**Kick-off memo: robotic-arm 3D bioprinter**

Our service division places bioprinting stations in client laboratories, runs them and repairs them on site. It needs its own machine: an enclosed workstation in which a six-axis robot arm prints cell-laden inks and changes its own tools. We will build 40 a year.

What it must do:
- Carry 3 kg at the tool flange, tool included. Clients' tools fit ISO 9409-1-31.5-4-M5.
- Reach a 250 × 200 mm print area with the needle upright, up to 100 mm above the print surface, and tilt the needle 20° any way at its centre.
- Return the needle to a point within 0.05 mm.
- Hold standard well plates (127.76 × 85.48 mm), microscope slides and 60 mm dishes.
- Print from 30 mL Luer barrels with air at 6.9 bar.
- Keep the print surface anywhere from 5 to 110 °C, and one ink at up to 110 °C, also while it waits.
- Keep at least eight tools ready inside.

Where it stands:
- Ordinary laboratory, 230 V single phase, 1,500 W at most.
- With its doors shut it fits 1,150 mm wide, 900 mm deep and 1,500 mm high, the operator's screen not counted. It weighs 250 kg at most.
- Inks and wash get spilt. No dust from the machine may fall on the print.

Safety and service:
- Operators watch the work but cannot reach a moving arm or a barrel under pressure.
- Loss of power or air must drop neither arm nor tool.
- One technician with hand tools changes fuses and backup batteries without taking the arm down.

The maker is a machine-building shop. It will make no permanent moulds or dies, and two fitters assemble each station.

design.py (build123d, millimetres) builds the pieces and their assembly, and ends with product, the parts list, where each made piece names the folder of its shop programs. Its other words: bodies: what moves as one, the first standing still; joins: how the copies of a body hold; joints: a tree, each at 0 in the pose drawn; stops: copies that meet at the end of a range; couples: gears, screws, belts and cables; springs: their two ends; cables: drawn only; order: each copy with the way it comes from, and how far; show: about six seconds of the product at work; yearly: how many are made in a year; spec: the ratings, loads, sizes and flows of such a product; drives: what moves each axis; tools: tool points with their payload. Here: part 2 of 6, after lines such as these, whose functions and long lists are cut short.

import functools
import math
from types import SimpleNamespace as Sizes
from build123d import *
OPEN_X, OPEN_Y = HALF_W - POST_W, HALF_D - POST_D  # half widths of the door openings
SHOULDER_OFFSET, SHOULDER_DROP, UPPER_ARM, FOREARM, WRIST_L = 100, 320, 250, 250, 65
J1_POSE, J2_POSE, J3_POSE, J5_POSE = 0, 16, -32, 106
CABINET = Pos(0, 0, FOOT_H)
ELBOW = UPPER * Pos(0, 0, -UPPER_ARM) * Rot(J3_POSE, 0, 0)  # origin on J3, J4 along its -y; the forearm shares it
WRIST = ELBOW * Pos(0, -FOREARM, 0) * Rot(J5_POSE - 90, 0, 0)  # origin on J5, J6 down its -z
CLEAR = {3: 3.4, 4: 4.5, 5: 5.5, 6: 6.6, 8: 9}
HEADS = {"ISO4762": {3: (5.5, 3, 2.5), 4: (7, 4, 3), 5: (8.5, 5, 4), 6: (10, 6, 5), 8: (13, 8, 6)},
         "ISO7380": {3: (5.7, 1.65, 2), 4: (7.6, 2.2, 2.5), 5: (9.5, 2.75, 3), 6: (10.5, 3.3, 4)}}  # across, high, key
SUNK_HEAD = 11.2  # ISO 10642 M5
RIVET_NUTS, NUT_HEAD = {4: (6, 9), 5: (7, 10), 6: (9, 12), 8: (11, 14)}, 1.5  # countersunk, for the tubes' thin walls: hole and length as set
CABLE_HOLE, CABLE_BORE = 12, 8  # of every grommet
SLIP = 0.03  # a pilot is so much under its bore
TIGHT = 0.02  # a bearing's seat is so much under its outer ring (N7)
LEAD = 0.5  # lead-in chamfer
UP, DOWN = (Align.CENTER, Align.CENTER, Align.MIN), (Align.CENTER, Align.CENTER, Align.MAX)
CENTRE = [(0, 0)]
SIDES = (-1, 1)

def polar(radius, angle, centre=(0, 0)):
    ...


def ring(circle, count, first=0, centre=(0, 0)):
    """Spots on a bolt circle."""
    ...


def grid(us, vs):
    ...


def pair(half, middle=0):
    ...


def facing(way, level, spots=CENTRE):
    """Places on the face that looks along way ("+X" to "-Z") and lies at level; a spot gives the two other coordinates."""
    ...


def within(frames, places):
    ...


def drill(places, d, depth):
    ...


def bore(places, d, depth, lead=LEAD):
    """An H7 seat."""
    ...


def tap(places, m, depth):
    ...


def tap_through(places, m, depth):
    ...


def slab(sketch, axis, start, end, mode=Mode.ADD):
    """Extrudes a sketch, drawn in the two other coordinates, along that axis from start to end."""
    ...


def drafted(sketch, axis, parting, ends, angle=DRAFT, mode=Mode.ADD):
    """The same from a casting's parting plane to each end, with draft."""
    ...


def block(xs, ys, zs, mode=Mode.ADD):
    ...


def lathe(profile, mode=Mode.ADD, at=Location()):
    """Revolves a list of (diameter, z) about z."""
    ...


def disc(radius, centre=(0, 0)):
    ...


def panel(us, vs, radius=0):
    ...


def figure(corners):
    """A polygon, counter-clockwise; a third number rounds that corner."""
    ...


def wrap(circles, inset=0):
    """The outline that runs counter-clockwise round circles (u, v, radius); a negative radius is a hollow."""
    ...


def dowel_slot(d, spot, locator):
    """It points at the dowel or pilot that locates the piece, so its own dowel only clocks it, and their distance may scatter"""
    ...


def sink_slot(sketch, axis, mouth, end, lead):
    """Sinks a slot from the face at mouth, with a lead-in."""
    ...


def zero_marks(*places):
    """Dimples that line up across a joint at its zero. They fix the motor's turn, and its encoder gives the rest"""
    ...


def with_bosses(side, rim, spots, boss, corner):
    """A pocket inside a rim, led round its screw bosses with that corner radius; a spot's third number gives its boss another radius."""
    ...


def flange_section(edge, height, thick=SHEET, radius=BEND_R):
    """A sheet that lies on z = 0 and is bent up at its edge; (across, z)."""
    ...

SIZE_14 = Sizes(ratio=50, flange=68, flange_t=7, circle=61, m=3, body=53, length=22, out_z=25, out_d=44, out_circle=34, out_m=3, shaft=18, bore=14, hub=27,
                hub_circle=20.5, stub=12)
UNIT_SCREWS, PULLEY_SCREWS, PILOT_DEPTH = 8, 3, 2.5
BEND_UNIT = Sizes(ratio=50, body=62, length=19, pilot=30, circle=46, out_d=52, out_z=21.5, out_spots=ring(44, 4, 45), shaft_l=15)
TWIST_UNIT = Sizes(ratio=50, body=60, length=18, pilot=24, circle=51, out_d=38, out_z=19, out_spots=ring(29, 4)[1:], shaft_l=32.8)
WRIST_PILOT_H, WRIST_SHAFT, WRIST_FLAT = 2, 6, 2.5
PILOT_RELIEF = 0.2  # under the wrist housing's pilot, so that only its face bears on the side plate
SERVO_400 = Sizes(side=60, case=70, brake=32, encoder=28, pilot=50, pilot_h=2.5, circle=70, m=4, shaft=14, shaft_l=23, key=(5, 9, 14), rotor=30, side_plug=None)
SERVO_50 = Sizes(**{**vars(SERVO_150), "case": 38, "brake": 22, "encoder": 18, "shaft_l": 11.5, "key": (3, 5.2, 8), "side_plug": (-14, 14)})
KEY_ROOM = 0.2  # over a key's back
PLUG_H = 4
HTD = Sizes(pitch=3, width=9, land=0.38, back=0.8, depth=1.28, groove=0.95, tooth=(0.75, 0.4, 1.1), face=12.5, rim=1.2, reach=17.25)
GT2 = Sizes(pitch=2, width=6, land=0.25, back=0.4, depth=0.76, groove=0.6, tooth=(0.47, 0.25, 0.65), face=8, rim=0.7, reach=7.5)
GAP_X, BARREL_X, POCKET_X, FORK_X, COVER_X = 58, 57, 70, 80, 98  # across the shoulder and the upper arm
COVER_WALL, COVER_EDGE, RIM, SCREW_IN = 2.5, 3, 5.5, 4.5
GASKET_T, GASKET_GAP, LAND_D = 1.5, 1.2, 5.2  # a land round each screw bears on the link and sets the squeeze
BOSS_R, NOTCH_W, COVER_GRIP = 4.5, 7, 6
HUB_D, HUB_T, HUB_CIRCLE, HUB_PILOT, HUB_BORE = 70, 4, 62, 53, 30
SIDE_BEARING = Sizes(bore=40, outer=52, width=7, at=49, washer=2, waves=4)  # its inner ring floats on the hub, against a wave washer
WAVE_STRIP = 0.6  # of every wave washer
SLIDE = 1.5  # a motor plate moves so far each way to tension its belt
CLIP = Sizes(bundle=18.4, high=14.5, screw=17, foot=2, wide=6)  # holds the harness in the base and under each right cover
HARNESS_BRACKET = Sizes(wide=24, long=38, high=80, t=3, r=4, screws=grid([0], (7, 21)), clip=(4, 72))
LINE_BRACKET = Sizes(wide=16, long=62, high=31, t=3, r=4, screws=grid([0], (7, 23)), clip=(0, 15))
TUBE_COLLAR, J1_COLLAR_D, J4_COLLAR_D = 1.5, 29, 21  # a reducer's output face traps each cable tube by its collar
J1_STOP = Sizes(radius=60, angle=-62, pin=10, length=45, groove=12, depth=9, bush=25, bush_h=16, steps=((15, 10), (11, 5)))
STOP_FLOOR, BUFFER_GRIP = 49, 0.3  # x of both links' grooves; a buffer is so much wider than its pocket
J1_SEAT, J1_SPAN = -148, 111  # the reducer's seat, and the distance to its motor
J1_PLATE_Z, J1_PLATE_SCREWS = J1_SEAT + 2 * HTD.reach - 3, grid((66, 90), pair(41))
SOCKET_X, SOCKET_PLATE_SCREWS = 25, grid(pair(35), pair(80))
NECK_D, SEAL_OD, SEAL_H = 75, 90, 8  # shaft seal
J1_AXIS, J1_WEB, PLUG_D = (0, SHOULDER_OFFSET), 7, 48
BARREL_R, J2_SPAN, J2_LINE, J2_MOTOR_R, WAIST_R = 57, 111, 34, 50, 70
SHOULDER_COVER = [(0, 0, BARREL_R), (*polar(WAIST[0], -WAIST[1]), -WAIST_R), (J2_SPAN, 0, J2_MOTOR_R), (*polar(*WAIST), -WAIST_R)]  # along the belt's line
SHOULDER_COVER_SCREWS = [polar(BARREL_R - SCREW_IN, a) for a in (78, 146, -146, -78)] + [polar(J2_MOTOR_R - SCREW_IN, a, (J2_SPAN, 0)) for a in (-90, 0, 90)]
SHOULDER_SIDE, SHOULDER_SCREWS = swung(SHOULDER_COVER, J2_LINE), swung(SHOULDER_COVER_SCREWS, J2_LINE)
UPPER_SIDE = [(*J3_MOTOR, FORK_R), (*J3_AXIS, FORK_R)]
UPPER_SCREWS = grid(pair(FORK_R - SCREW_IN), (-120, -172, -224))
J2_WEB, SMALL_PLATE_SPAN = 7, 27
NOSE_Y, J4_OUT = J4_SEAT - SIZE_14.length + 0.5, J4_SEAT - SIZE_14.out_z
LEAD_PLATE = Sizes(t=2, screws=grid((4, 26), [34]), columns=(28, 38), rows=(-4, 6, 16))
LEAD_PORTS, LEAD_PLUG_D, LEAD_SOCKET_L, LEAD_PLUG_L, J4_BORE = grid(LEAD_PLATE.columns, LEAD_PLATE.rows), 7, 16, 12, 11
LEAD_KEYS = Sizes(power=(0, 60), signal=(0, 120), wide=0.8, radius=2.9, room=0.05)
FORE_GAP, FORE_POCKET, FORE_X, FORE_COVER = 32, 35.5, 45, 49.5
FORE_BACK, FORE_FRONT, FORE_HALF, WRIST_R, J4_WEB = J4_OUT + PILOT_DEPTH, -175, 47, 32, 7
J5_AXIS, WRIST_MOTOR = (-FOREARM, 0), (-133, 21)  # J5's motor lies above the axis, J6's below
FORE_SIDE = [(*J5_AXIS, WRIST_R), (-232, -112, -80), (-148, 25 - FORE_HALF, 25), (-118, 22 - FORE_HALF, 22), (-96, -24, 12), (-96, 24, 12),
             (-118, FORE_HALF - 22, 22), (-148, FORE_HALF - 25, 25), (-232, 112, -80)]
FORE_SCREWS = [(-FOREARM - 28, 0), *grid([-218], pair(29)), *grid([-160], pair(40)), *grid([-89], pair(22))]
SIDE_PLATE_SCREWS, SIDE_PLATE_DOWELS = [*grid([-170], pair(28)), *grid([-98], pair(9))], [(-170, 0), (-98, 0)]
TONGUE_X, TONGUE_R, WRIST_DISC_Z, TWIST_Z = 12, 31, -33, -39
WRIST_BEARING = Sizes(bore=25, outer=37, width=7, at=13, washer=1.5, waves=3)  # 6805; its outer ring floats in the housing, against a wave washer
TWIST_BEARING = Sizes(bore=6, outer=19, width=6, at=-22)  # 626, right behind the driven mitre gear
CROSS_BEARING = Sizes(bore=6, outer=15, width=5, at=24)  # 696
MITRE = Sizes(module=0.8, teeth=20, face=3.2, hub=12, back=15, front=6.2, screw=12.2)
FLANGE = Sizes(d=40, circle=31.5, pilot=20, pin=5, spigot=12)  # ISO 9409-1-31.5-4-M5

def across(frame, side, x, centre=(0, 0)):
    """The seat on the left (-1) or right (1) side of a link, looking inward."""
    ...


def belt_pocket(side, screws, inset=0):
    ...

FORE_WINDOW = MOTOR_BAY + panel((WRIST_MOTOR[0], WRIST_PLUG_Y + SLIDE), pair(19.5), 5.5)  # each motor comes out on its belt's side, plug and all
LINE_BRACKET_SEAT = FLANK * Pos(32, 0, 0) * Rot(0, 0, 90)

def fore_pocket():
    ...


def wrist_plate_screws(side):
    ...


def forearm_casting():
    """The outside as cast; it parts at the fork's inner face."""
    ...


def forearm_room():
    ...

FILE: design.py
def make_forearm():
    with BuildPart() as forearm:
        add(forearm_casting())
        add(forearm_room(), mode=Mode.SUBTRACT)
        block((-FORE_X, FORE_GAP), (-300, FORE_BACK), pair(60), Mode.INTERSECT)
        block((-FORE_GAP, FORE_X), (-300, FORE_FRONT), pair(60), Mode.SUBTRACT)
        slab(fore_pocket(), "X", -FORE_X, -FORE_POCKET, Mode.SUBTRACT)
        slab(FORE_WINDOW, "X", -FORE_POCKET, FORE_GAP, Mode.SUBTRACT)
        tap(facing("-X", -FORE_X, FORE_SCREWS), 3, 7)
        tap_through(facing("-X", -FORE_POCKET, wrist_plate_screws(-1)), 3, FORE_POCKET - FORE_GAP + 3)
        bore(facing("+X", -FORE_GAP, [J5_AXIS]), BEND_UNIT.pilot, FORE_POCKET - FORE_GAP)
        drill(facing("+X", -FORE_GAP, ring(BEND_UNIT.circle, 4, 45, J5_AXIS)), CLEAR[3], FORE_POCKET - FORE_GAP)
        tap(facing("+X", FORE_GAP, SIDE_PLATE_SCREWS), 3, 6)
        bore(facing("+X", FORE_GAP, SIDE_PLATE_DOWELS), 3, 6, 0.3)
        bore(facing("+Y", FORE_BACK), SIZE_14.out_d, PILOT_DEPTH)
        drill(facing("+Y", J4_OUT), J4_COLLAR_D + 0.4, TUBE_COLLAR + 0.1)
        bore(facing("+Y", J4_OUT - TUBE_COLLAR - 0.1), 16, J4_WEB - TUBE_COLLAR - 0.1)
        drill(facing("+Y", J4_OUT, ring(SIZE_14.out_circle, UNIT_SCREWS)), CLEAR[3], J4_WEB)
        drill(facing("-Y", FORE_FRONT), PLUG_D, 10)
        tap(within(LINE_BRACKET_SEAT, facing("+Z", 0, LINE_BRACKET.screws)), 4, 8)
        y, z, corner = FORE_SIDE[5]
        zero_marks(within(Pos(0, y, z) * Rot(-30, 0, 0), facing("+Z", corner + 0.5)))
    return forearm.part


SIDE_PLATE_SLOT = dowel_slot(3, *SIDE_PLATE_DOWELS[::-1])


def make_side_plate():
    """The forearm's right fork, which goes on after the wrist."""
    with BuildPart() as plate:
        slab(wrap(FORE_SIDE), "X", FORE_GAP, FORE_X)
        slab(fore_pocket(), "X", FORE_POCKET, FORE_X, Mode.SUBTRACT)
        slab(FORE_WINDOW, "X", FORE_GAP, FORE_POCKET, Mode.SUBTRACT)
        tap(facing("+X", FORE_X, FORE_SCREWS), 3, 7)
        floor = FORE_POCKET - FORE_GAP
        tap_through(facing("+X", FORE_POCKET, wrist_plate_screws(1)), 3, floor)
        bore(facing("-X", FORE_GAP, SIDE_PLATE_DOWELS[:1]), 3, floor, 0.3)
        sink_slot(SIDE_PLATE_SLOT, "X", FORE_GAP, FORE_POCKET, 0.3)
        drill(facing("+X", FORE_POCKET, SIDE_PLATE_SCREWS + ring(BEND_UNIT.circle, 4, 45, J5_AXIS)), CLEAR[3], floor)
        bore(facing("-X", FORE_GAP, [J5_AXIS]), BEND_UNIT.pilot, WRIST_PILOT_H + PILOT_RELIEF)
        drill(facing("+X", FORE_POCKET, [J5_AXIS]), 12, floor)
    return plate.part


def tongue():
    with BuildSketch() as section:
        add(disc(TONGUE_R) + panel(pair(21), (WRIST_DISC_Z, 0)) + panel(pair(26), (TWIST_Z, WRIST_DISC_Z)))
        fillet([v for v in section.vertices() if abs(abs(v.X) - 21) < 0.01], 4.2)
    return section.sketch


def make_wrist():
    """A tongue between the two barrels of J5, with the disc that carries the J6 reducer."""
    out = BEND_UNIT.out_z - FORE_GAP
    end = WRIST_BEARING.at + WRIST_BEARING.width
    with BuildPart() as wrist:
        slab(tongue(), "X", -TONGUE_X, TONGUE_X)
        slab(disc(TWIST_UNIT.body / 2), "Z", TWIST_Z, WRIST_DISC_Z)
        lathe([(0, TONGUE_X), (28, TONGUE_X), (28, WRIST_BEARING.at), (WRIST_BEARING.bore, WRIST_BEARING.at), (WRIST_BEARING.bore, end - LEAD),
               (WRIST_BEARING.bore - 2 * LEAD, end), (0, end)], at=Rot(0, 90, 0))
        bore(facing("-X", -TONGUE_X), BEND_UNIT.out_d, TONGUE_X + out)
        drill(facing("+X", end), 19, end - out)
        drill(facing("+X", TONGUE_X, BEND_UNIT.out_spots), 6, TONGUE_X - out - 7)
        drill(facing("-X", out, BEND_UNIT.out_spots), CLEAR[3], 7)
        bore(facing("-Z", TWIST_Z), TWIST_UNIT.pilot, WRIST_PILOT_H)
        drill(facing("-Z", TWIST_Z), 18, -TWIST_Z)
        seat = TWIST_Z + WRIST_PILOT_H
        bore(facing("-Z", seat), TWIST_BEARING.outer + SLIP, TWIST_BEARING.at + TWIST_BEARING.width + 0.5 - seat)
        tap_through(facing("-Z", TWIST_Z, ring(TWIST_UNIT.circle, 4, 45)), 3, WRIST_DISC_Z - TWIST_Z)
        zero_marks(facing("-Y", -TONGUE_R, [(TONGUE_X - 4, 0)]), facing("-Y", -TWIST_UNIT.body / 2, [(0, (TWIST_Z + WRIST_DISC_Z) / 2)]))
    return wrist.part


# Turned pieces: (diameter, z)
SLIDING = 0.02  # the play of a floating bearing ring
WRIST_WASHER_SEAT, HUB_SHOULDER = (bearing.at + bearing.width + bearing.washer for bearing in (WRIST_BEARING, SIDE_BEARING))
WRIST_HOUSING_PROFILE = [(WRIST_BEARING.outer + 2 * LEAD, WRIST_BEARING.at), (BEND_UNIT.body - 1, WRIST_BEARING.at), (BEND_UNIT.body, WRIST_BEARING.at + LEAD),
                         (BEND_UNIT.body, FORE_GAP - LEAD), (BEND_UNIT.body - 1, FORE_GAP), (BEND_UNIT.pilot - SLIP, FORE_GAP),
                         (BEND_UNIT.pilot - SLIP, FORE_GAP + WRIST_PILOT_H - LEAD),
                         (BEND_UNIT.pilot - SLIP - 1, FORE_GAP + WRIST_PILOT_H), (CROSS_BEARING.outer + 2 * LEAD, FORE_GAP + WRIST_PILOT_H),
                         (CROSS_BEARING.outer - TIGHT / 2, FORE_GAP + WRIST_PILOT_H - LEAD),
                         (CROSS_BEARING.outer - TIGHT / 2, CROSS_BEARING.at), (13, CROSS_BEARING.at), (13, WRIST_WASHER_SEAT),
                         (WRIST_BEARING.outer + SLIDING, WRIST_WASHER_SEAT), (WRIST_BEARING.outer + SLIDING, WRIST_BEARING.at + LEAD)]
JOURNAL = WRIST_SHAFT + 0.006  # k5
CROSS_END = FORE_POCKET + SERVO_50.shaft_l
CROSS_PULLEY_X = CROSS_END - GT2.face
CROSS_SHAFT_PROFILE = [(0, MITRE.front), (WRIST_SHAFT - 0.6, MITRE.front), (JOURNAL, MITRE.front + 0.3), (JOURNAL, MITRE.back), (8, MITRE.back),
                       (8, CROSS_BEARING.at),
                       (JOURNAL, CROSS_BEARING.at), (JOURNAL, CROSS_END - 0.3), (WRIST_SHAFT - 0.6, CROSS_END), (0, CROSS_END)]
HUB_PROFILE = [(HUB_BORE + 2, SIDE_BEARING.at), (SIDE_BEARING.bore - 1, SIDE_BEARING.at), (SIDE_BEARING.bore - SLIDING, SIDE_BEARING.at + LEAD),
               (SIDE_BEARING.bore - SLIDING, HUB_SHOULDER), (HUB_PILOT - SLIP - 1, HUB_SHOULDER),
               (HUB_PILOT - SLIP, HUB_SHOULDER + LEAD), (HUB_PILOT - SLIP, POCKET_X), (HUB_D, POCKET_X), (HUB_D, POCKET_X + HUB_T - LEAD),
               (HUB_D - 1, POCKET_X + HUB_T),
               (HUB_BORE + 4, POCKET_X + HUB_T), (HUB_BORE, POCKET_X + HUB_T - 2), (HUB_BORE, SIDE_BEARING.at + 1)]
FLANGE_Z = TWIST_Z - TWIST_UNIT.out_z
FLANGE_PROFILE = [(0, -WRIST_L + 4), (FLANGE.pilot, -WRIST_L + 4), (FLANGE.pilot, -WRIST_L + LEAD), (FLANGE.pilot + 1, -WRIST_L), (FLANGE.d - 1, -WRIST_L),
                  (FLANGE.d, -WRIST_L + LEAD),
                  (FLANGE.d, FLANGE_Z), (FLANGE.spigot - SLIP, FLANGE_Z), (FLANGE.spigot - SLIP, FLANGE_Z + 1.5), (FLANGE.spigot - SLIP - 1, FLANGE_Z + 2),
                  (0, FLANGE_Z + 2)]


def tube_profile(bore, outer, head, collar, web, length):
    """A liner that keeps the harness off a reducer's spinning shaft; its head is pressed into the link's web."""
    under, over = web - TUBE_COLLAR - 0.1, web - 0.1
    return [(bore + 1, 0), (head - 1, 0), (head + 0.08, LEAD), (head + 0.08, under), (collar, under), (collar, over), (outer, over), (outer, length - LEAD),
            (outer - LEAD, length), (bore, length), (bore, LEAD)]


J1_TUBE_PROFILE = tube_profile(18, 20, 24, J1_COLLAR_D, J1_WEB, 66)
J4_TUBE_PROFILE = tube_profile(J4_BORE, 13, 16, J4_COLLAR_D, J4_WEB, 60)


def turned(profile):
    with BuildPart() as piece:
        lathe(profile)
    return piece.part


def make_j1_cable_tube():
    return turned(J1_TUBE_PROFILE)


def make_j4_cable_tube():
    return turned(J4_TUBE_PROFILE)


def make_hub():
    """Carries the bearing on the right of J2 and J3; the harness passes through it."""
    with BuildPart() as hub:
        lathe(HUB_PROFILE)
        drill(facing("+Z", POCKET_X + HUB_T, ring(HUB_CIRCLE, 4)), CLEAR[4], HUB_T)
    return hub.part


def make_wrist_housing():
    with BuildPart() as housing:
        lathe(WRIST_HOUSING_PROFILE)
        tap(facing("+Z", FORE_GAP, ring(BEND_UNIT.circle, 4, 45)), 3, 7)
        zero_marks(facing("+Y", BEND_UNIT.body / 2, [(0, WRIST_BEARING.at + 4)]))
    return housing.part


def make_cross_shaft():
    """Takes the J6 drive along the J5 axis, from its pulley to the mitre gears."""
    with BuildPart() as shaft:
        lathe(CROSS_SHAFT_PROFILE)
        for span in ((MITRE.front, MITRE.back - 1), (CROSS_PULLEY_X - 1, CROSS_END)):
            block((WRIST_FLAT, 5), pair(5), span, Mode.SUBTRACT)
    return shaft.part


def make_tool_flange():
    with BuildPart() as flange:
        lathe(FLANGE_PROFILE)
        thick = WRIST_L + FLANGE_Z
        tap_through(facing("-Z", -WRIST_L, ring(FLANGE.circle, 4, 45)), 5, thick)
        bore(facing("-Z", -WRIST_L, [(FLANGE.circle / 2, 0)]), FLANGE.pin, thick, 0.3)
        drill(facing("-Z", -WRIST_L, TWIST_UNIT.out_spots), 6, 3.5)
        drill(facing("-Z", -WRIST_L, TWIST_UNIT.out_spots), CLEAR[3], thick)
        zero_marks(facing("-Y", -FLANGE.d / 2, [(0, FLANGE_Z - 2)]))
    return flange.part


# ---------------------------------------------------------------- plated side covers and their gaskets; each lies on z = 0
def notches(side, screws):
    """Pockets for the screw heads, open to the cover's edge."""
    edge = wrap(side).wire()
    with BuildSketch() as sketch:
        for spot in screws:
            near = edge.closest_points(Vertex(*spot, 0))[0]
            out = (near - Vector(*spot)).normalized()
            SlotCenterPoint(Vector(*spot) + out * 4, spot, NOTCH_W)
    return sketch.sketch


def side_cover(side, screws, height, wall, grip, edge, boss, land=0):
    with BuildPart() as cover:
        slab(wrap(side), "Z", 0, height)
        fillet(cover.faces().sort_by(Axis.Z)[-1].edges(), edge)
        slab(with_bosses(side, COVER_WALL, screws, boss, 4.2), "Z", 0, height - wall, Mode.SUBTRACT)
        slab(notches(side, screws), "Z", grip, height, Mode.SUBTRACT)
        for spot in screws if land else []:
            slab(disc(LAND_D / 2, spot), "Z", -land, 0)
        drill(facing("+Z", grip, screws), CLEAR[3], grip + land)
    return cover.part


COVER_H, FORE_COVER_GRIP = COVER_X - FORK_X - GASKET_GAP, 2.5


@functools.cache
def make_shoulder_cover():
    return side_cover(SHOULDER_COVER, SHOULDER_COVER_SCREWS, COVER_H, COVER_WALL, COVER_GRIP, COVER_EDGE, 5.5, GASKET_GAP)


@functools.cache
def make_upper_arm_cover():
    return side_cover(UPPER_SIDE, UPPER_SCREWS, COVER_H, COVER_WALL, COVER_GRIP, COVER_EDGE, 5.5, GASKET_GAP)


@functools.cache
def make_forearm_cover():
    return side_cover(FORE_SIDE, FORE_SCREWS, FORE_COVER - FORE_X, 2, FORE_COVER_GRIP, 1.5, 5)


def gasket(side, screws):
    with BuildPart() as seal:
        slab(wrap(side, 0.3) - belt_pocket(side, screws, -0.3), "Z", 0, GASKET_T)
        drill(facing("+Z", GASKET_T, screws), LAND_D + 0.1, GASKET_T)
    return seal.part


def make_shoulder_gasket():
    return gasket(SHOULDER_SIDE, SHOULDER_SCREWS)


def make_upper_arm_gasket():
    return gasket(UPPER_SIDE, UPPER_SCREWS)


# ---------------------------------------------------------------- motor plates, in their motors' coordinates
def motor_plate(outline, thick, servo, slots, m, slide_angle):
    with BuildPart() as plate:
        with BuildSketch():
            add(outline)
            Circle(servo.pilot / 2 + 0.15, mode=Mode.SUBTRACT)
            with Locations(*ring(servo.circle, 4, 45)):
                Circle(CLEAR[servo.m] / 2, mode=Mode.SUBTRACT)
            with Locations(*slots):
                SlotCenterToCenter(2 * SLIDE, CLEAR[m], rotation=slide_angle, mode=Mode.SUBTRACT)
        extrude(amount=-thick)
    return plate.part


EARED_PLATE = [(SMALL_PLATE_SPAN, 0, 6), (15.5, 15.5, 5), (-15.5, 15.5, 5), (-SMALL_PLATE_SPAN, 0, 6), (-15.5, -15.5, 5), (15.5, -15.5, 5)]
EARS = grid(pair(SMALL_PLATE_SPAN), [0])


def make_j1_motor_plate():
    return motor_plate(panel((58 - J1_SPAN, 33), pair(46.5), 5), 3, SERVO_400, [(x - J1_SPAN, y) for x, y in J1_PLATE_SCREWS], 4, 0)


def make_j2_motor_plate():
    return motor_plate(panel(pair(31), pair(31), 9) + panel(pair(42.5), pair(7), 5) + panel(pair(7), pair(42.5), 5), 3, SERVO_400, ring(72, 4), 4, J2_LINE)


def make_small_motor_plate():
    return motor_plate(wrap(EARED_PLATE), 2, SERVO_50, EARS, 3, 0)


def make_j4_motor_plate():
    return motor_plate(wrap(EARED_PLATE), 2, SERVO_50, EARS, 3, 90)


# ================================================================ bought parts of the arm, with their insides
def cup_d(unit):
    return round(0.7 * unit.body)


def make_reducer_housing(unit):
    """Circular spline and outer ring of the crossed roller bearing."""
    flange, body, back = unit.flange - SLIP, unit.body - SLIP, -unit.flange_t
    with BuildPart() as housing:
        lathe([(unit.shaft + 0.6, back), (flange - 1, back), (flange, back + LEAD), (flange, 0), (body, 0), (body, unit.length - 1), (body - 2, unit.length),
               (unit.out_d + 0.3, unit.length), (unit.out_d + 0.3, 9), (cup_d(unit) + 0.3, 9), (cup_d(unit) + 0.3, -2), (unit.shaft + 0.6, -2)])
        drill(facing("+Z", 0, ring(unit.circle, UNIT_SCREWS)), CLEAR[unit.m], unit.flange_t)
    return housing.part


def make_reducer_output(unit):
    """Flexspline and inner ring of the crossed roller bearing."""
    out, cup = unit.out_d - SLIP, cup_d(unit)
    with BuildPart() as output:
        lathe([(unit.shaft + 0.6, 14), (cup - 1.6, 14), (cup - 1.6, 0), (cup, 0), (cup, 14), (out, 14), (out, unit.out_z - LEAD), (out - 1, unit.out_z),
               (unit.shaft + 0.6, unit.out_z)])
        drill(facing("+Z", unit.out_z, ring(unit.out_circle, UNIT_SCREWS)), unit.out_m, 10)
    return output.part


def make_reducer_input(unit):
    """Hollow shaft with the wave generator."""
    end, wave = -unit.flange_t - unit.stub, cup_d(unit) - 1.9
    with BuildPart() as shaft:
        lathe([(unit.bore, end), (unit.hub - SLIP - 0.6, end), (unit.hub - SLIP, end + 0.3), (unit.hub - SLIP, -unit.flange_t - 0.2),
               (unit.shaft, -unit.flange_t - 0.2), (unit.shaft, 0),
               (wave, 0), (wave, 7), (unit.shaft, 7), (unit.shaft, unit.out_z - LEAD), (unit.bore, unit.out_z - LEAD)])
        drill(facing("-Z", end, ring(unit.hub_circle, PULLEY_SCREWS)), 3, 4.7)
    return shaft.part


def make_flat_reducer_housing(unit):
    cup = cup_d(unit) - 6
    with BuildPart() as housing:
        lathe([(WRIST_SHAFT + 0.3, -WRIST_PILOT_H), (unit.pilot - SLIP - 1, -WRIST_PILOT_H), (unit.pilot - SLIP, LEAD - WRIST_PILOT_H), (unit.pilot - SLIP, 0),
               (unit.body - 1, 0), (unit.body, LEAD),
               (unit.body, 9.5), (unit.body - 1, 10), (unit.body, 10.5), (unit.body, unit.length - LEAD), (unit.body - 1, unit.length),
               (unit.out_d + 0.3, unit.length), (unit.out_d + 0.3, 10),
               (cup + 0.3, 10), (cup + 0.3, 2), (WRIST_SHAFT + 0.3, 2)])
        if unit is BEND_UNIT:
            drill(facing("-Z", 0, ring(unit.circle, 4, 45)), 3, 7)
        else:
            drill(facing("+Z", unit.length, ring(unit.circle, 4, 45)), 6, unit.length - TWIST_GRIP)
            drill(facing("+Z", TWIST_GRIP, ring(unit.circle, 4, 45)), CLEAR[3], TWIST_GRIP)
    return housing.part


def make_flat_reducer_output(unit):
    out, cup = unit.out_d - SLIP, cup_d(unit) - 6
    with BuildPart() as output:
        lathe([(0, 11), (cup - 1.6, 11), (cup - 1.6, 3), (cup, 3), (cup, 10.3), (out, 10.3), (out, unit.out_z - LEAD), (out - 1, unit.out_z), (0, unit.out_z)])
        drill(facing("+Z", unit.out_z, unit.out_spots), 3, 6)
        drill(facing("+Z", unit.out_z), FLANGE.spigot, 2.5)
    return output.part


def make_flat_reducer_input(unit):
    wave = cup_d(unit) - 7.9
    with BuildPart() as shaft:
        lathe([(0, -unit.shaft_l), (JOURNAL, -unit.shaft_l), (JOURNAL, 2.2), (wave, 2.2), (wave, 10.8), (0, 10.8)])
        block((WRIST_FLAT, 5), pair(5), (-unit.shaft_l, 9 - unit.shaft_l), Mode.SUBTRACT)
    return shaft.part


TWIST_GRIP = 11
BEND_SEAT, TWIST_SEAT = across(ELBOW, -1, FORE_GAP, J5_AXIS), WRIST * facing("-Z", TWIST_Z)[0]
CROSS_AXIS = ELBOW * facing("+X", 0, [J5_AXIS])[0]
TWIST_INPUT = TWIST_SEAT * Rot(0, 0, 180 / MITRE.teeth - (180 - J5_POSE) % (360 / MITRE.teeth))  # the mitre gears mesh


def servo_section(servo, inset=0):
    return panel(pair(servo.side / 2 - inset), pair(servo.side / 2 - inset), 5.5 if servo.side < 50 else 7)


def make_servo_stator(servo):
    with BuildPart() as stator:
        slab(servo_section(servo), "Z", 0, servo.case)
        slab(disc(servo.pilot / 2), "Z", -servo.pilot_h, 0)
        slab(disc(servo.rotor / 2 + 0.5), "Z", 9, servo.case - 6, Mode.SUBTRACT)
        drill(facing("+Z", servo.case), servo.shaft + 0.2, servo.case + servo.pilot_h)
        drill(facing("-Z", 0, ring(servo.circle, 4, 45)), servo.m, 8.5)
        if servo.side_plug:
            block((servo.side / 2 - 1, servo.side / 2 + PLUG_H), servo.side_plug, (26, servo.case))
    return stator.part


def make_servo_rotor(servo):
    with BuildPart() as rotor:
        slab(disc(servo.shaft / 2), "Z", -servo.shaft_l, servo.case + servo.brake + 5)
        slab(disc(servo.rotor / 2), "Z", 9.2, servo.case - 6.2)
        wide, high, length = servo.key
        with BuildSketch(Plane.YZ) as key:
            with Locations((0, 0.5 + length / 2 - servo.shaft_l)):
                SlotOverall(length, wide, rotation=90)
        extrude(key.sketch, amount=high)
    return rotor.part


def make_servo_brake(servo):
    with BuildPart() as brake:
        slab(servo_section(servo), "Z", servo.case, servo.case + servo.brake)
        drill(facing("+Z", servo.case + servo.brake), servo.shaft + 0.4, servo.brake)
    return brake.part


def servo_length(servo):
    return servo.case + servo.brake + servo.encoder


def make_servo_encoder(servo):
    start, end = servo.case + servo.brake, servo_length(servo) - PLUG_H * (not servo.side_plug)
    with BuildPart() as encoder:
        slab(servo_section(servo, 0.5), "Z", start, end)
        fillet(encoder.faces().sort_by(Axis.Z)[-1].edges(), 2)
        drill(facing("-Z", start), servo.shaft + 0.4, 6)
        if not servo.side_plug:
            block(pair(10), pair(10), (end, end + PLUG_H))
    return encoder.part


def toothed(form, teeth, phase, middle, flanged):
    """Only the motor's pulley has flanges, so that the belt slides sideways onto the other."""
    tip = teeth * form.pitch / (2 * math.pi) - form.land
    with BuildSketch() as section:
        Circle(tip)
        with PolarLocations(tip - form.depth + form.groove, teeth, phase):
            Circle(form.groove, mode=Mode.SUBTRACT)
    slab(section.sketch, "Z", *pair(form.face / 2 - form.rim * flanged, middle))
    for side in SIDES if flanged else ():
        slab(disc(tip + 2 * form.rim), "Z", middle + side * (form.face / 2 - form.rim), middle + side * form.face / 2)


def d_bore():
    return disc(WRIST_SHAFT / 2 + 0.015) - panel((WRIST_FLAT + 0.01, 5), pair(5))


def pulley_seat(drive):
    """Where the heads of a hollow reducer's pulley screws bear."""
    return -drive.unit.flange_t - drive.unit.stub - (6 if drive.form is HTD else 4)

def make_input_pulley(drive):
    unit, (low, high) = drive.unit, pair(drive.form.face / 2, -drive.belt_z)
    with BuildPart() as pulley:
        toothed(drive.form, drive.teeth[0], drive.phases[0], -drive.belt_z, flanged=False)
        if unit in (BEND_UNIT, TWIST_UNIT):
            slab(d_bore(), "Z", low, high, Mode.SUBTRACT)
            drill(facing("+X", 30, [(0, -drive.belt_z)]), 3, 30)
        else:
            slab(disc(unit.hub / 2), "Z", -unit.flange_t - unit.stub, high, Mode.SUBTRACT)
            slab(disc(unit.hub / 2), "Z", low, pulley_seat(drive), Mode.SUBTRACT)
            drill(facing("+Z", high), unit.bore, drive.form.face)
            drill(facing("+Z", high, ring(unit.hub_circle, PULLEY_SCREWS)), CLEAR[3], drive.form.face)
    return pulley.part


def pulley_set_screw(drive, servo):
    """The top of the set screw that bears on the motor shaft's key and keeps the pulley from sliding."""
    return facing("+X", servo.key[1] + 6, [(0, -drive.form.reach)])


def make_motor_pulley(drive, servo):
    with BuildPart() as pulley:
        toothed(drive.form, drive.teeth[1], drive.phases[1], -drive.form.reach, flanged=True)
        drill(facing("+Z", 0), servo.shaft + 0.02, 30)
        block((0, servo.key[1] + KEY_ROOM), pair(servo.key[0] / 2), (-30, 0), Mode.SUBTRACT)
        drill(facing("+X", 30, [(0, -drive.form.reach)]), 3, 30)
    return pulley.part


def on_belt(drive, along, out):
    """The point so far along the belt from the top of the reducer's pulley, and so far outside its pitch line."""
    (r1, r2), slant, run = drive.radii, drive.slant, drive.run
    along %= drive.count * drive.pitch
    for radius, x, start, arc, way in ((r1, 0, math.pi / 2 - slant, r2 * (math.pi - 2 * slant), 1), (r2, drive.span, slant - math.pi / 2, math.inf, -1)):
        if along < run:
            return x + (radius + out) * math.cos(start) + way * along * math.cos(slant), (radius + out) * math.sin(start) - along * math.sin(slant)
        if along < run + arc:
            other = r1 + r2 - radius
            return polar(other + out, math.degrees(start - (along - run) / other), (drive.span - x, 0))
        along -= run + arc


def make_belt(drive):
    form, (root, tip, high) = drive.form, drive.form.tooth
    inside = [on_belt(drive, k * drive.pitch + u, -form.land - v) for k in range(drive.count) for u, v in ((-root, 0), (-tip, high), (tip, high), (root, 0))]
    with BuildPart() as belt:
        slab(wrap([(0, 0, drive.radii[0]), (drive.span, 0, drive.radii[1])], -form.back), "Z", *pair(form.width / 2))
        slab(figure(inside[::-1]), "Z", *pair(form.width), Mode.SUBTRACT)
    return belt.part


@functools.cache
def make_mitre_gear():
    """The cone's apex is the origin."""
    m, r = MITRE.module, MITRE.module * MITRE.teeth / 2
    toe, half = 1 - MITRE.face / (r * math.sqrt(2)), math.pi * m / 4 - 0.06
    flank = [(-1.4 * m, half + 0.2), (-0.5 * m, half + 0.11), (0, half), (0.5 * m, half - 0.17), (m, half - 0.39)]
    heel = [Vector(r + h / math.sqrt(2), side * t, r - h / math.sqrt(2)) for side in SIDES for h, t in flank[::side]]
    tooth = Solid.make_loft([Wire.make_polygon([p * k for p in heel]) for k in (1, toe)], ruled=True)
    root = 1.25 * m / math.sqrt(2)
    with BuildPart() as gear:
        lathe([(0, MITRE.front), (2 * toe * (r - root) - 0.1, MITRE.front), (2 * (r - root), r + root), (MITRE.hub, r + root + 1.3), (MITRE.hub, MITRE.back),
               (0, MITRE.back)])
        with PolarLocations(0, MITRE.teeth):
            add(tooth)
        slab(disc(WRIST_SHAFT / 2 + 0.015), "Z", MITRE.back - 1, MITRE.back, Mode.SUBTRACT)
        slab(d_bore(), "Z", 0, MITRE.back, Mode.SUBTRACT)
        drill(facing("+X", MITRE.hub / 2, [(0, MITRE.screw)]), 3, MITRE.hub / 2)
    return gear.part


def make_sleeve(bore_d, outer, start, end):
    with BuildPart() as sleeve:
        slab(disc(outer / 2) - disc(bore_d / 2), "Z", start, end)
    return sleeve.part


def make_bearing_ring(bearing, inner):
    """The outer ring is drawn with the balls and seals."""
    split = bearing.bore + 0.32 * (bearing.outer - bearing.bore)
    return make_sleeve(*((bearing.bore, split) if inner else (split + 0.4, bearing.outer)), 0, bearing.width)


def make_wave_washer(bore_d, outer, bearing):
    """It is drawn 0.1 into each of the faces that it presses."""
    fitted, waves, strip, press = bearing.washer, bearing.waves, WAVE_STRIP, 0.1

    def section(angle):
        z = (fitted + 2 * press - strip) * (1 + math.cos(math.radians(waves * angle))) / 2 - press
        return Wire.make_polygon([(*polar(d / 2, angle), z + up) for d, up in ((bore_d, 0), (outer, 0), (outer, strip), (bore_d, strip))])

    with BuildPart() as washer:
        with PolarLocations(0, waves):
            add(Solid.make_loft([section(360 / waves * k / 8) for k in range(9)]))
    return washer.part


def make_j1_stop_buffer():
    return make_sleeve(J1_STOP.pin - BUFFER_GRIP, J1_STOP.bush + BUFFER_GRIP, -J1_STOP.bush_h, 0)


def make_stop_buffer(stop):
    d = stop.buffer + BUFFER_GRIP
    return turned([(0, 0), (d, 0), (d, stop.buffer_h), (0, stop.buffer_h)])


def make_shaft_seal():
    """Its rubber coat is 0.3 over the bore, its lip 0.8 under the neck."""
    coat, lip = SEAL_OD + 0.3, NECK_D - 0.8
    return turned([(coat, 0), (coat, SEAL_H), (SEAL_OD - 3, SEAL_H), (SEAL_OD - 3, 1.5), (NECK_D + 4, 1.5), (NECK_D + 3, 6), (NECK_D + 0.4, 6), (lip, 4.5),
                   (NECK_D + 2, 0)])


def make_access_plug():
    """A soft stopper; its head lies on z = 0."""
    return turned([(0, 1.5), (PLUG_D + 3, 1.5), (PLUG_D + 4, 0), (PLUG_D + 1, 0), (PLUG_D + 1, -4), (PLUG_D - 4, -4), (PLUG_D - 4, -0.5), (0, -0.5)])


@functools.cache
def make_grommet(wall, bore_d=CABLE_BORE):
    """It is pushed in from one side, for a tube can't be reached from within; its barb springs out behind the wall."""
    lip, barb = CABLE_HOLE + 4, CABLE_HOLE + 1.6
    return turned([(bore_d, 2), (lip - 1, 2), (lip, 1), (lip, 0), (CABLE_HOLE, 0), (CABLE_HOLE, -wall), (barb, -wall), (CABLE_HOLE - 1, -wall - 2.5),
                   (bore_d, -wall - 2.5)])


def make_clip(clip):
    """The bundle runs along y."""
    inner = clip.bundle / 2
    with BuildPart() as loop:
        slab(disc(inner + 1.3, (0, clip.high)) + panel((inner, inner + 2), (0, clip.high)) - disc(inner, (0, clip.high)), "Y", *pair(clip.wide / 2))
        slab(disc(4.5, (clip.screw, 0)) + panel((inner, clip.screw), pair(clip.wide / 2)), "Z", 0, clip.foot)
        drill(facing("+Z", clip.foot, [(clip.screw, 0)]), CLEAR[4], clip.foot)
    return loop.part


def clip_bracket(strip):
    with BuildPart() as bracket:
        slab(flange_section(strip.long, strip.high, strip.t, strip.r), "X", *pair(strip.wide / 2))
        drill(facing("+Z", strip.t, strip.screws), CLEAR[4], strip.t)
        tap_through(facing("+Y", strip.long, [strip.clip]), 4, strip.t)
    return bracket.part


def make_harness_bracket():
    """Hangs under the socket plate, so that J1's twist ends at a clip and not at the contacts."""
    return clip_bracket(HARNESS_BRACKET)


def make_line_bracket():
    return clip_bracket(LINE_BRACKET)


def make_lead_bush():
    """Its hole squeezes it onto the wrist's four leads, so that J4's twist ends here; the slit by which it goes over them is closed"""
    bundle, shank = 8.8, J4_BORE + BUFFER_GRIP
    return turned([(bundle, 1.5), (14, 1.5), (14, 0), (shank, 0), (shank, -4), (J4_BORE - 1, -5), (bundle, -5)])


def lead_key(angle, room=0):
    return Rot(0, 0, angle) * panel((0, LEAD_KEYS.radius + room), pair(LEAD_KEYS.wide / 2 + room))


def make_lead_socket(keys):
    d, behind = LEAD_PLUG_D, -LEAD_PLATE.t
    with BuildPart() as socket:
        lathe([(5, 1), (d + 2, 1), (d + 2, 0), (d, 0), (d, behind), (d + 0.4, behind), (d - 0.4, behind - 4), (d - 0.4, behind - LEAD_SOCKET_L),
               (0, behind - LEAD_SOCKET_L), (0, -6), (5, -6)])
        for angle in keys:
            slab(lead_key(angle, LEAD_KEYS.room), "Z", -6, 1, Mode.SUBTRACT)
    return socket.part


def make_lead_plug(keys):
    with BuildPart() as plug:
        lathe([(0, -5.5), (4.4, -5.5), (5.02, -5), (5.02, 1), (LEAD_PLUG_D, 1), (LEAD_PLUG_D, 9), (5, LEAD_PLUG_L), (0, LEAD_PLUG_L)])
        for angle in keys:
            slab(lead_key(angle), "Z", -5, 1)
    return plug.part


@functools.cache
def make_rivet_nut(m):
    """As set, flush with the wall."""
    (body, length), neck = RIVET_NUTS[m], m + 0.7
    return turned([(neck, 0), (body + 2 * NUT_HEAD, 0), (body, -NUT_HEAD), (body, -length), (m, -length), (m, m + 0.5 - length), (neck, m + 0.5 - length)])


def make_dowel(d, length):
    return turned([(0, 0), (d - 0.6, 0), (d + 0.01, 0.3), (d + 0.01, length - 0.3), (d - 0.6, length), (0, length)])


def make_standoff(m, flats, length, stud):
    """Hexagon spacer, male below and female above."""
    with BuildPart() as standoff:
        with BuildSketch():
            RegularPolygon(flats / 2, 6, major_radius=False)
        extrude(amount=length)
        Cylinder(m / 2, stud, align=DOWN)
        drill(facing("+Z", length), m, 6)
    return standoff.part


# On top of the base, under the hood
SOCKET_PLATE = Sizes(x=50, y=86, t=4, hole=37, air=(0, -45), wires=(0, 31), earth=(-15, -32))
BATTERY_BOARD = Sizes(w=92, h=42, at=(0, 58), screws=grid(pair(41.5), [0]), lift=8, port=(-31, 0), cells=grid([6.5], pair(10)), pegs=(23.24, -6))
# Circular plastic connectors of shell size 23. The power pair has 37 contacts, the signal pair 57 and its key in another place, so they can't be swapped.
SOCKET = Sizes(body=36.5, flange=44.5, holes=grid(pair(18.25), pair(18.25)), ring=45, plug_h=64, keys=(0, 60))
HARNESS_BRACKET_SEAT = Pos(-HARNESS_BRACKET.clip[0] - CLIP.screw, 60, 0) * Rot(180, 0, 0)
SOCKET_SCREWS = [(x + u, v) for x in pair(SOCKET_X) for u, v in SOCKET.holes]


def make_socket_plate():
    """Closes the base inside the arm plate's window and carries the two sockets and the battery board."""
    with BuildPart() as plate:
        slab(panel(pair(SOCKET_PLATE.x), pair(SOCKET_PLATE.y), 5), "Z", 0, SOCKET_PLATE.t)
        drill(facing("+Z", SOCKET_PLATE.t, grid(pair(SOCKET_X), [0])), SOCKET_PLATE.hole, SOCKET_PLATE.t)
        drill(facing("+Z", SOCKET_PLATE.t, SOCKET_PLATE_SCREWS), CLEAR[4], SOCKET_PLATE.t)
        drill(facing("+Z", SOCKET_PLATE.t, [SOCKET_PLATE.air, SOCKET_PLATE.wires]), CABLE_HOLE, SOCKET_PLATE.t)
        tap_through(facing("+Z", SOCKET_PLATE.t, [SOCKET_PLATE.earth]) + within(HARNESS_BRACKET_SEAT, facing("+Z", 0, HARNESS_BRACKET.screws)), 4, SOCKET_PLATE.t)
        tap_through(facing("+Z", SOCKET_PLATE.t, SOCKET_SCREWS + [(x, BATTERY_BOARD.at[1]) for x, _ in BATTERY_BOARD.screws]), 3, SOCKET_PLATE.t)
    return plate.part


def make_socket(key):
    with BuildPart() as socket:
        slab(panel(pair(SOCKET.flange / 2), pair(SOCKET.flange / 2), 3), "Z", 0, 2.5)
        slab(disc(SOCKET.body / 2), "Z", -14, 16)
        with Locations(Rot(0, 0, key) * Pos(0, SOCKET.body / 2, 12)):
            Box(3, 3, 8)
        drill(facing("+Z", 2.5, SOCKET.holes), CLEAR[3], 2.5)
    return socket.part


def make_socket_plug(key):
    with BuildPart() as plug:
        lathe([(SOCKET.body, 6), (SOCKET.ring, 6), (SOCKET.ring, 24), (38, 26), (36, 50), (24, SOCKET.plug_h), (0, SOCKET.plug_h), (0, 16), (SOCKET.body, 16)])
        with Locations(Rot(0, 0, key) * Pos(0, SOCKET.body / 2, 11)):
            Box(3.2, 3.2, 10, mode=Mode.SUBTRACT)
    return plug.part


def bare_board(board):
    with BuildPart() as bare:
        slab(panel(pair(board.w / 2), pair(board.h / 2)), "Z", 0, 1.6)
        drill(facing("+Z", 1.6, board.screws), 3.2, 1.6)
    return bare.part


def make_battery_board():
    """Two 3.6 V AA cells keep the encoders' turn counts for over three years without power; either holds them while the other is changed."""
    (u, v), cells = BATTERY_BOARD.pegs, BATTERY_BOARD.cells
    with BuildPart() as board:
        add(bare_board(BATTERY_BOARD))
        drill(facing("+Z", 1.6, [(x + side * u, y + side * v) for x, y in cells for side in SIDES]), 2.6, 1.6)  # for the holders' eyelets
    return board.part


@functools.cache
def make_screw(name):
    standard, m, length = screw_sizes(name)
    with BuildPart() as screw:
        Cylinder(m / 2, length, align=DOWN)
        across_head, high, key = HEADS[standard][m] if standard in HEADS else (0, 0, m / 2)
        if standard == "ISO4762":
            Cylinder(across_head / 2, high, align=UP)
        if standard == "ISO7380":
            Cone(across_head / 2, 0.3 * across_head, high, align=UP)
        if standard == "ISO10642":
            Cone(m / 2, SUNK_HEAD / 2, (SUNK_HEAD - m) / 2, align=DOWN)
        with BuildSketch(Plane.XY.offset(high)):
            RegularPolygon(key / 2, 6, major_radius=False)
        extrude(amount=-0.4 * m, mode=Mode.SUBTRACT)
    return screw.part


def screw_sizes(name):
    standard, size = name.split(" M")
    return standard, *map(int, size.split("x"))


# ================================================================ tool changer, tools and docks
# A tool's origin is the middle of its coupling face; its back looks along -y.
ADAPTER_T, MASTER_H, COUPLER_D, TOOL_PLATE_H = 9, 24, 48, 20
TOOL_X, TOOL_BACK, TOOL_WEB, TOOL_H, SHELF_T, CRADLE_Z = 26, -44, -25, 88, 10, -74
MASTER_SCREWS, TOOL_SCREWS, BLOCK_SCREWS = ring(41, 4, 15), ring(38, 4, 45), grid(pair(19), [MASTER_H + ADAPTER_T / 2])
MASTER_GRIP, TOOL_PLATE_GRIP = 19, 12
AIR_PORT, BLOCK_INLET_Z, TOOL_OUTLET_Z = (-16, -35), 14, -27
LINE_D, PORT_INSERT_D, COUPLER_PORTS_X = 3.2, 6, -31  # air tube; each elbow screws into a brass M5 insert and seals on the face round it
HEATER_SCREWS, HEATER_COLLAR, HEATER_X = grid(pair(21), [-19]), 6, 17
# Two pins across the coupling face clock a tool, and two dowels clock each half of the changer on its mount
CLOCK_PINS, CLOCK_PIN_D, COUPLER_DOWELS, DOWEL_D = grid([0], pair(17)), 4, grid([0], pair(16)), 3
CONTACT_X, CONTACT_YS, CONTACT_GAP = -28, (-2, 16), 1  # six spring contacts hand the tool cable over
# The wrist block is dowelled on and stands clear of the tool, so that the changer's faces seat first. Its O-ring is squeezed 15 to 25%
BLOCK_DOWELS, BLOCK_GAP, PORT_SEAL = grid(pair(11), [MASTER_H + ADAPTER_T / 2]), 0.4, Sizes(bore=4, cord=3, recess=2, mouth=8.8)
PORT_SEAL_FLOOR = PORT_SEAL.mouth + 2 * PORT_SEAL.recess * math.tan(math.radians(30))  # a dovetail traps the ring: its mouth is 0.9 under the smallest of ISO 3601
ADAPTER_EAR = (-49, 0)  # for the lines' clip
CRADLE_FRONT, CLAMP_GAP, CLAMP_INSERT_L, CLAMP_SCREW_L = 17, 1, 8, 25  # body and clamp each stand back from the barrel's middle
CLAMP_SCREWS = grid(pair(19.5), [(CRADLE_Z - TOOL_H) / 2])
TOOL_SPARE_HOLES = facing("-Y", TOOL_BACK, [(8, -8)]) + facing("-X", -TOOL_X, [(-37, -80)])  # for the user's fittings
DOCK_LEAD = 2  # chamfer on a dock's top edge and on a tool's heel
BARREL_FLANGE = (CRADLE_Z + 2, CRADLE_Z + 4.5)  # the air cap's hooks lie between it and the cradle
BARREL_D, BARREL_BORE, BARREL_END, NOZZLE_END, NEEDLE_TIP = 25.4, 22.5, -167, -183, -194  # 30 mL barrel with a Luer nozzle
DOVETAIL = Sizes(mouth=13.2, depth=5, play=0.3, top=-57, bottom=-84)
DOCK_W, DOCK_T, DOCK_SPAN, DOCK_SCREWS, DOCK_WALL_T = 40, 18, (-130, -39), grid([0], (-84, -118)), 4
# Parked, the hot tool stands with four pads on four spring pins, which feed its heater and read its sensor
PARK_PADS = Sizes(x=18, ys=(-38, -27), h=7, grip=4, screws=grid(pair(13.5), [-32.5]))
PARK_PINS = Sizes(zs=(-111, -97), screws=grid(pair(12), [-104]), lead=-104, hole=6)
DOCK_PITCH, DOCK_COUNT, DOCK_Z = 94, 5, 276
DOCK_YS = [DOCK_PITCH * (k - DOCK_COUNT // 2) for k in range(DOCK_COUNT)]

TOOL = WRIST * Pos(0, 0, -WRIST_L - ADAPTER_T - MASTER_H)


def dock(side, k):
    return CABINET * Pos(side * (OPEN_X - DOCK_WALL_T - DOCK_T + TOOL_BACK), DOCK_YS[k], DOCK_Z) * Rot(0, 0, side * 90)


DOCKS = [dock(side, k) for side in SIDES for k in range(DOCK_COUNT)]
SYRINGE_TOOLS = [TOOL, dock(1, 3), dock(1, 1), dock(-1, 2)]  # the last one is heated
HEAD_TOOLS = [dock(1, 4), dock(-1, 3)]  # laser sensor, gripper
HOT_TOOL = SYRINGE_TOOLS[3]
PLAIN_DOCKS = [place for place in DOCKS if place != HOT_TOOL]
ADAPTER_PILOT = [(0, MASTER_H + ADAPTER_T), (FLANGE.pilot - SLIP, MASTER_H + ADAPTER_T), (FLANGE.pilot - SLIP, MASTER_H + ADAPTER_T + 3),
                 (0, MASTER_H + ADAPTER_T + 3)]
ADAPTER_SLOT = dowel_slot(FLANGE.pin, (FLANGE.circle / 2, 0), *CENTRE)


def make_wrist_adapter():
    top = MASTER_H + ADAPTER_T
    with BuildPart() as adapter:
        slab(wrap([(0, 0, 28), (-34, 13, -7), (*ADAPTER_EAR, 6), (-34, -13, -7), (3 - TOOL_X, TOOL_WEB + 3, 3), (TOOL_X - 3, TOOL_WEB + 3, 3)]), "Z", MASTER_H, top)
        lathe(ADAPTER_PILOT)
        drill(facing("-Z", MASTER_H, ring(FLANGE.circle, 4, 45)), 9, 5.3)
        drill(facing("-Z", MASTER_H, ring(FLANGE.circle, 4, 45)), CLEAR[5], ADAPTER_T)
        sink_slot(ADAPTER_SLOT, "Z", top, MASTER_H, 0.3)
        tap_through(facing("-Z", MASTER_H, MASTER_SCREWS), 3, ADAPTER_T)
        tap_through(facing("-Z", MASTER_H, [ADAPTER_EAR]), 4, ADAPTER_T)
        bore(facing("-Z", MASTER_H, COUPLER_DOWELS), DOWEL_D, ADAPTER_T, 0.3)
        tap(facing("-Y", TOOL_WEB, BLOCK_SCREWS), 3, 6)
        bore(facing("-Y", TOOL_WEB, BLOCK_DOWELS), DOWEL_D, 5, 0.3)
    return adapter.part


def make_wrist_block():
    """Hands the dispensing air over to the tool."""
    with BuildPart() as manifold:
        slab(panel(pair(TOOL_X), (BLOCK_GAP, MASTER_H + ADAPTER_T), 2), "Y", TOOL_BACK, TOOL_WEB)
        drill(facing("-Y", TOOL_BACK, BLOCK_SCREWS), 6, 4)
        drill(facing("-Y", TOOL_BACK, BLOCK_SCREWS), CLEAR[3], TOOL_WEB - TOOL_BACK)
        drill(facing("+X", TOOL_X, [(AIR_PORT[1], BLOCK_INLET_Z)]), PORT_INSERT_D, TOOL_X - AIR_PORT[0] + 2)
        bore(facing("+Y", TOOL_WEB, BLOCK_DOWELS), DOWEL_D, 5, 0.3)
        drill(facing("-Z", BLOCK_GAP, [AIR_PORT]), PORT_SEAL.mouth, PORT_SEAL.recess)
        lathe([(0, 0), (PORT_SEAL.mouth, 0), (PORT_SEAL_FLOOR, PORT_SEAL.recess), (0, PORT_SEAL.recess)], Mode.SUBTRACT, Pos(*AIR_PORT, BLOCK_GAP))
        drill(facing("-Z", BLOCK_GAP, [AIR_PORT]), 2.5, BLOCK_INLET_Z)
    return manifold.part


def dovetail(width, depth, span, mode):
    with BuildSketch() as mouth:
        SlotCenterPoint((0, sum(span) / 2), (0, span[0]), width)
    drafted(mouth.sketch, "Y", TOOL_BACK, [TOOL_BACK + depth], -30, mode)


CRADLE, HEATER_SLOT = (wrap([(0, 0, BARREL_D / 2 + play), (0, 18, BARREL_D / 2 + play)]) for play in (0, 0.1))


def tool_body(cradle, heated=False):
    shelf, corner = -TOOL_PLATE_H - SHELF_T, 6.1
    front = [(-CLAMP_GAP, -TOOL_H), (-CLAMP_GAP, CRADLE_Z), (TOOL_WEB, CRADLE_Z, corner), (TOOL_WEB, shelf - 14, corner),
             (-8, shelf, corner)] if cradle else [(TOOL_WEB, -TOOL_H), (TOOL_WEB, shelf, corner)]
    heel = [(TOOL_BACK, DOCK_LEAD - TOOL_H), (TOOL_BACK + DOCK_LEAD, -TOOL_H)]
    with BuildPart() as body:
        slab(figure([*heel, *front, (22, shelf), (22, -TOOL_PLATE_H), (TOOL_WEB, -TOOL_PLATE_H), (TOOL_WEB, 0), (TOOL_BACK, 0)]), "X", -TOOL_X, TOOL_X)
        dovetail(DOVETAIL.mouth, DOVETAIL.depth, (DOVETAIL.top - DOVETAIL.play / 2, -TOOL_H - 12), Mode.SUBTRACT)
        drill(facing("+Z", 0, [AIR_PORT]), 2.5, 1 - TOOL_OUTLET_Z)
        drill(facing("-X", -TOOL_X, [(AIR_PORT[1], TOOL_OUTLET_Z)]), PORT_INSERT_D, TOOL_X + AIR_PORT[0] + 2)
        bore(facing("+Z", -TOOL_PLATE_H, COUPLER_DOWELS), DOWEL_D, 6, 0.3)
        tap(TOOL_SPARE_HOLES, 3, 6)
        if cradle:
            slab(CRADLE, "Z", -TOOL_H, CRADLE_Z, Mode.SUBTRACT)
            drill(facing("+Y", -CLAMP_GAP, CLAMP_SCREWS), 5, CLAMP_INSERT_L + 2)
            tap_through(facing("+Z", -TOOL_PLATE_H, TOOL_SCREWS[:2]), 3, SHELF_T)
            tap(facing("+Z", -TOOL_PLATE_H, TOOL_SCREWS[2:]) + facing("-Z", -TOOL_H, HEATER_SCREWS + PARK_PADS.screws) * heated, 3, SHELF_T - 1)
        else:
            drill(facing("+Z", -TOOL_PLATE_H, TOOL_SCREWS), CLEAR[3], SHELF_T)
    return body.part


@functools.cache
def make_syringe_tool_body():
    return tool_body(cradle=True)


def make_hot_tool_body():
    """Of glass-phenolic laminate, which bears the barrel's 110 C and keeps it from the changer."""
    return tool_body(cradle=True, heated=True)


def barrel_clamp():
    """Closes the cradle: two thumb screws squeeze the barrel between two half rounds."""
    with BuildPart() as clamp:
        slab(figure([(-TOOL_X, CLAMP_GAP), (TOOL_X, CLAMP_GAP), (TOOL_X, CRADLE_FRONT, 1), (-TOOL_X, CRADLE_FRONT, 1)]) - disc(BARREL_D / 2), "Z", -TOOL_H, CRADLE_Z)
        drill(facing("+Y", CRADLE_FRONT, CLAMP_SCREWS), CLEAR[4], CRADLE_FRONT - CLAMP_GAP)
    return clamp.part


def make_barrel_clamp():
    return barrel_clamp()


def make_hot_barrel_clamp():
    return barrel_clamp()


def make_thumb_screw():
    return turned([(0, -CLAMP_SCREW_L), (4, -CLAMP_SCREW_L), (4, 0), (11, 0), (11, 5.5), (10, 6), (0, 6)])


def make_head_tool_body():
    return tool_body(cradle=False)


def dock_lead_in():
    top = DOCK_SPAN[1]
    return figure([(TOOL_BACK, top - DOCK_LEAD), (TOOL_BACK, top), (TOOL_BACK - DOCK_LEAD, top)])


def dock_block(heated):
    with BuildPart() as holder:
        slab(panel(pair(DOCK_W / 2), DOCK_SPAN, 3), "Y", TOOL_BACK - DOCK_T, TOOL_BACK)
        slab(dock_lead_in(), "X", -DOCK_W, DOCK_W, Mode.SUBTRACT)
        dovetail(DOVETAIL.mouth - DOVETAIL.play, DOVETAIL.depth - 0.2, (DOVETAIL.top, DOVETAIL.bottom), Mode.ADD)
        for spot, face in zip(DOCK_SCREWS, (TOOL_BACK + DOVETAIL.depth - 0.2, TOOL_BACK)):
            drill(facing("+Y", face, [spot]), 7.5, face - TOOL_BACK + 6)
        drill(facing("+Y", TOOL_BACK - 6, DOCK_SCREWS), CLEAR[4], DOCK_T - 6)
        if heated:
            tap(facing("+Y", TOOL_BACK, PARK_PINS.screws), 3, 10)
            drill(facing("+Y", TOOL_BACK, [(0, PARK_PINS.lead)]), PARK_PINS.hole, DOCK_T)
            drill(facing("-Y", TOOL_BACK - DOCK_T, [(0, PARK_PINS.lead)]), CABLE_HOLE + 3, 3)  # room for the wall's grommet
    return holder.part


@functools.cache
def make_dock():
    return dock_block(heated=False)


def make_heater_dock():
    return dock_block(heated=True)


def make_park_pads():
    under = -TOOL_H - PARK_PADS.h
    with BuildPart() as pads:
        slab(panel(pair(PARK_PADS.x), PARK_PADS.ys, 1), "Z", under, -TOOL_H)
        drill(facing("-Z", under, PARK_PADS.screws), 6, PARK_PADS.h - PARK_PADS.grip)
        drill(facing("-Z", under, PARK_PADS.screws), CLEAR[3], PARK_PADS.h)
    return pads.part


def make_park_pins():
    """The tool's weight presses the pins in by half of their 3 mm stroke, with 0.6 N each."""
    front, top = PARK_PADS.ys[1], PARK_PINS.zs[1]
    with BuildPart() as pins:
        slab(panel(pair(PARK_PADS.x), PARK_PINS.zs, 1), "Y", TOOL_BACK, front)
        with Locations((0, sum(PARK_PADS.ys) / 2, top)):
            with GridLocations(5, 0, 4, 1):
                Cylinder(1, -TOOL_H - PARK_PADS.h - top, align=UP)
        drill(facing("+Y", front, PARK_PINS.screws), CLEAR[3], front - TOOL_BACK)
    return pins.part


LOCK_D, LOCK_BALLS = 20, ring(16.8, 6)


def coupler_dowels(way, level):
    for place in facing(way, level, COUPLER_DOWELS):
        lathe([(0, 0), (DOWEL_D - 0.02, 0), (DOWEL_D - 0.02, 3.5), (DOWEL_D - 1, 4), (0, 4)], at=place)


def make_coupler_master():
    """A spring pushes the balls out under the tool plate's race, and air frees them: no tool drops when the air fails."""
    with BuildPart() as master:
        lathe([(0, -12), (LOCK_D - 3, -12), (LOCK_D - 0.05, -10), (LOCK_D - 0.05, 0), (COUPLER_D - 1, 0), (COUPLER_D, LEAD), (COUPLER_D, MASTER_H),
               (0, MASTER_H)])
        with Locations(*[(*spot, -6) for spot in LOCK_BALLS]):
            Sphere(2.2)
        block((COUPLER_PORTS_X, -18), CONTACT_YS, (CONTACT_GAP / 2, MASTER_H - 1))  # release air and tool cable
        with Locations((CONTACT_X, sum(CONTACT_YS) / 2, 0)):
            with GridLocations(0, 2.54, 1, 6):
                Cylinder(0.75, CONTACT_GAP)
        for spot in CLOCK_PINS:
            lathe([(0, -7), (CLOCK_PIN_D - 2, -7), (CLOCK_PIN_D - 0.02, -4), (CLOCK_PIN_D - 0.02, 0), (0, 0)], at=Pos(*spot, 0))
        coupler_dowels("+Z", MASTER_H)
        drill(facing("-Z", 0, MASTER_SCREWS), 5.8, MASTER_H - MASTER_GRIP)
        drill(facing("-Z", 0, MASTER_SCREWS), CLEAR[3], MASTER_H)
    return master.part


@functools.cache
def make_coupler_plate():
    with BuildPart() as plate:
        lathe([(0, -TOOL_PLATE_H), (COUPLER_D, -TOOL_PLATE_H), (COUPLER_D, -1), (COUPLER_D - 2, 0), (LOCK_D + 2, 0), (LOCK_D, -1), (LOCK_D, -4.4),
               (LOCK_D + 1.6, -5.5), (LOCK_D + 1.6, -13), (0, -13)])
        bore(facing("+Z", 0, CLOCK_PINS), CLOCK_PIN_D, 8)
        coupler_dowels("-Z", -TOOL_PLATE_H)
        drill(facing("+Z", 0, TOOL_SCREWS), 6, TOOL_PLATE_H - TOOL_PLATE_GRIP)
        drill(facing("+Z", 0, TOOL_SCREWS), CLEAR[3], TOOL_PLATE_H)
    return plate.part


@functools.cache
def make_contact_block():
    """Insulates a tool's six contact pads, and holds the socket for its leads."""
    with BuildPart() as pads:
        slab(panel((COUPLER_PORTS_X, -18), CONTACT_YS) - disc(COUPLER_D / 2), "Z", -12, -CONTACT_GAP / 2)
    return pads.part


@functools.cache
def make_elbow_fitting():
    """M5 push-in elbow; the tube leaves along -y."""
    with BuildPart() as fitting:
        Cylinder(2.5, 4, align=DOWN)
        with BuildSketch():
            RegularPolygon(5, 6, major_radius=False)
        extrude(amount=4)
        slab(disc(5), "Z", 4, 17)
        slab(disc(5.5, (0, 11)), "Y", -15, 0)
        slab(disc(LINE_D / 2, (0, 11)), "Y", -15, 1, Mode.SUBTRACT)
        drill(facing("-Z", -4), 2, 15)
    return fitting.part


def make_o_ring():
    with BuildPart() as seal:
        Torus((PORT_SEAL.bore + PORT_SEAL.cord) / 2, PORT_SEAL.cord / 2)
    return seal.part


@functools.cache
def make_barrel():
    top = BARREL_FLANGE[1]
    with BuildPart() as barrel:
        lathe([(1.6, NOZZLE_END), (4, NOZZLE_END), (4.4, NOZZLE_END + 7), (8, NOZZLE_END + 7), (BARREL_D, BARREL_END), (BARREL_D, top), (BARREL_BORE, top),
               (BARREL_BORE, BARREL_END + 1), (1.6, NOZZLE_END + 9)])
        slab(wrap([(14, 0, 7), (0, 0.5, 14), (-14, 0, 7), (0, -0.5, 14)]) - disc(BARREL_BORE / 2), "Z", *BARREL_FLANGE)
    return barrel.part


INK_TOP = -116


def make_ink():
    return turned([(0, NOZZLE_END + 9), (1.6, NOZZLE_END + 9), (BARREL_BORE, BARREL_END + 1), (BARREL_BORE, INK_TOP), (0, INK_TOP)])


def make_piston():
    return turned([(0, INK_TOP), (BARREL_BORE + 0.08, INK_TOP), (BARREL_BORE + 0.08, INK_TOP + 12), (BARREL_BORE - 2, INK_TOP + 12),
                   (BARREL_BORE - 2, INK_TOP + 2), (0, INK_TOP + 2)])
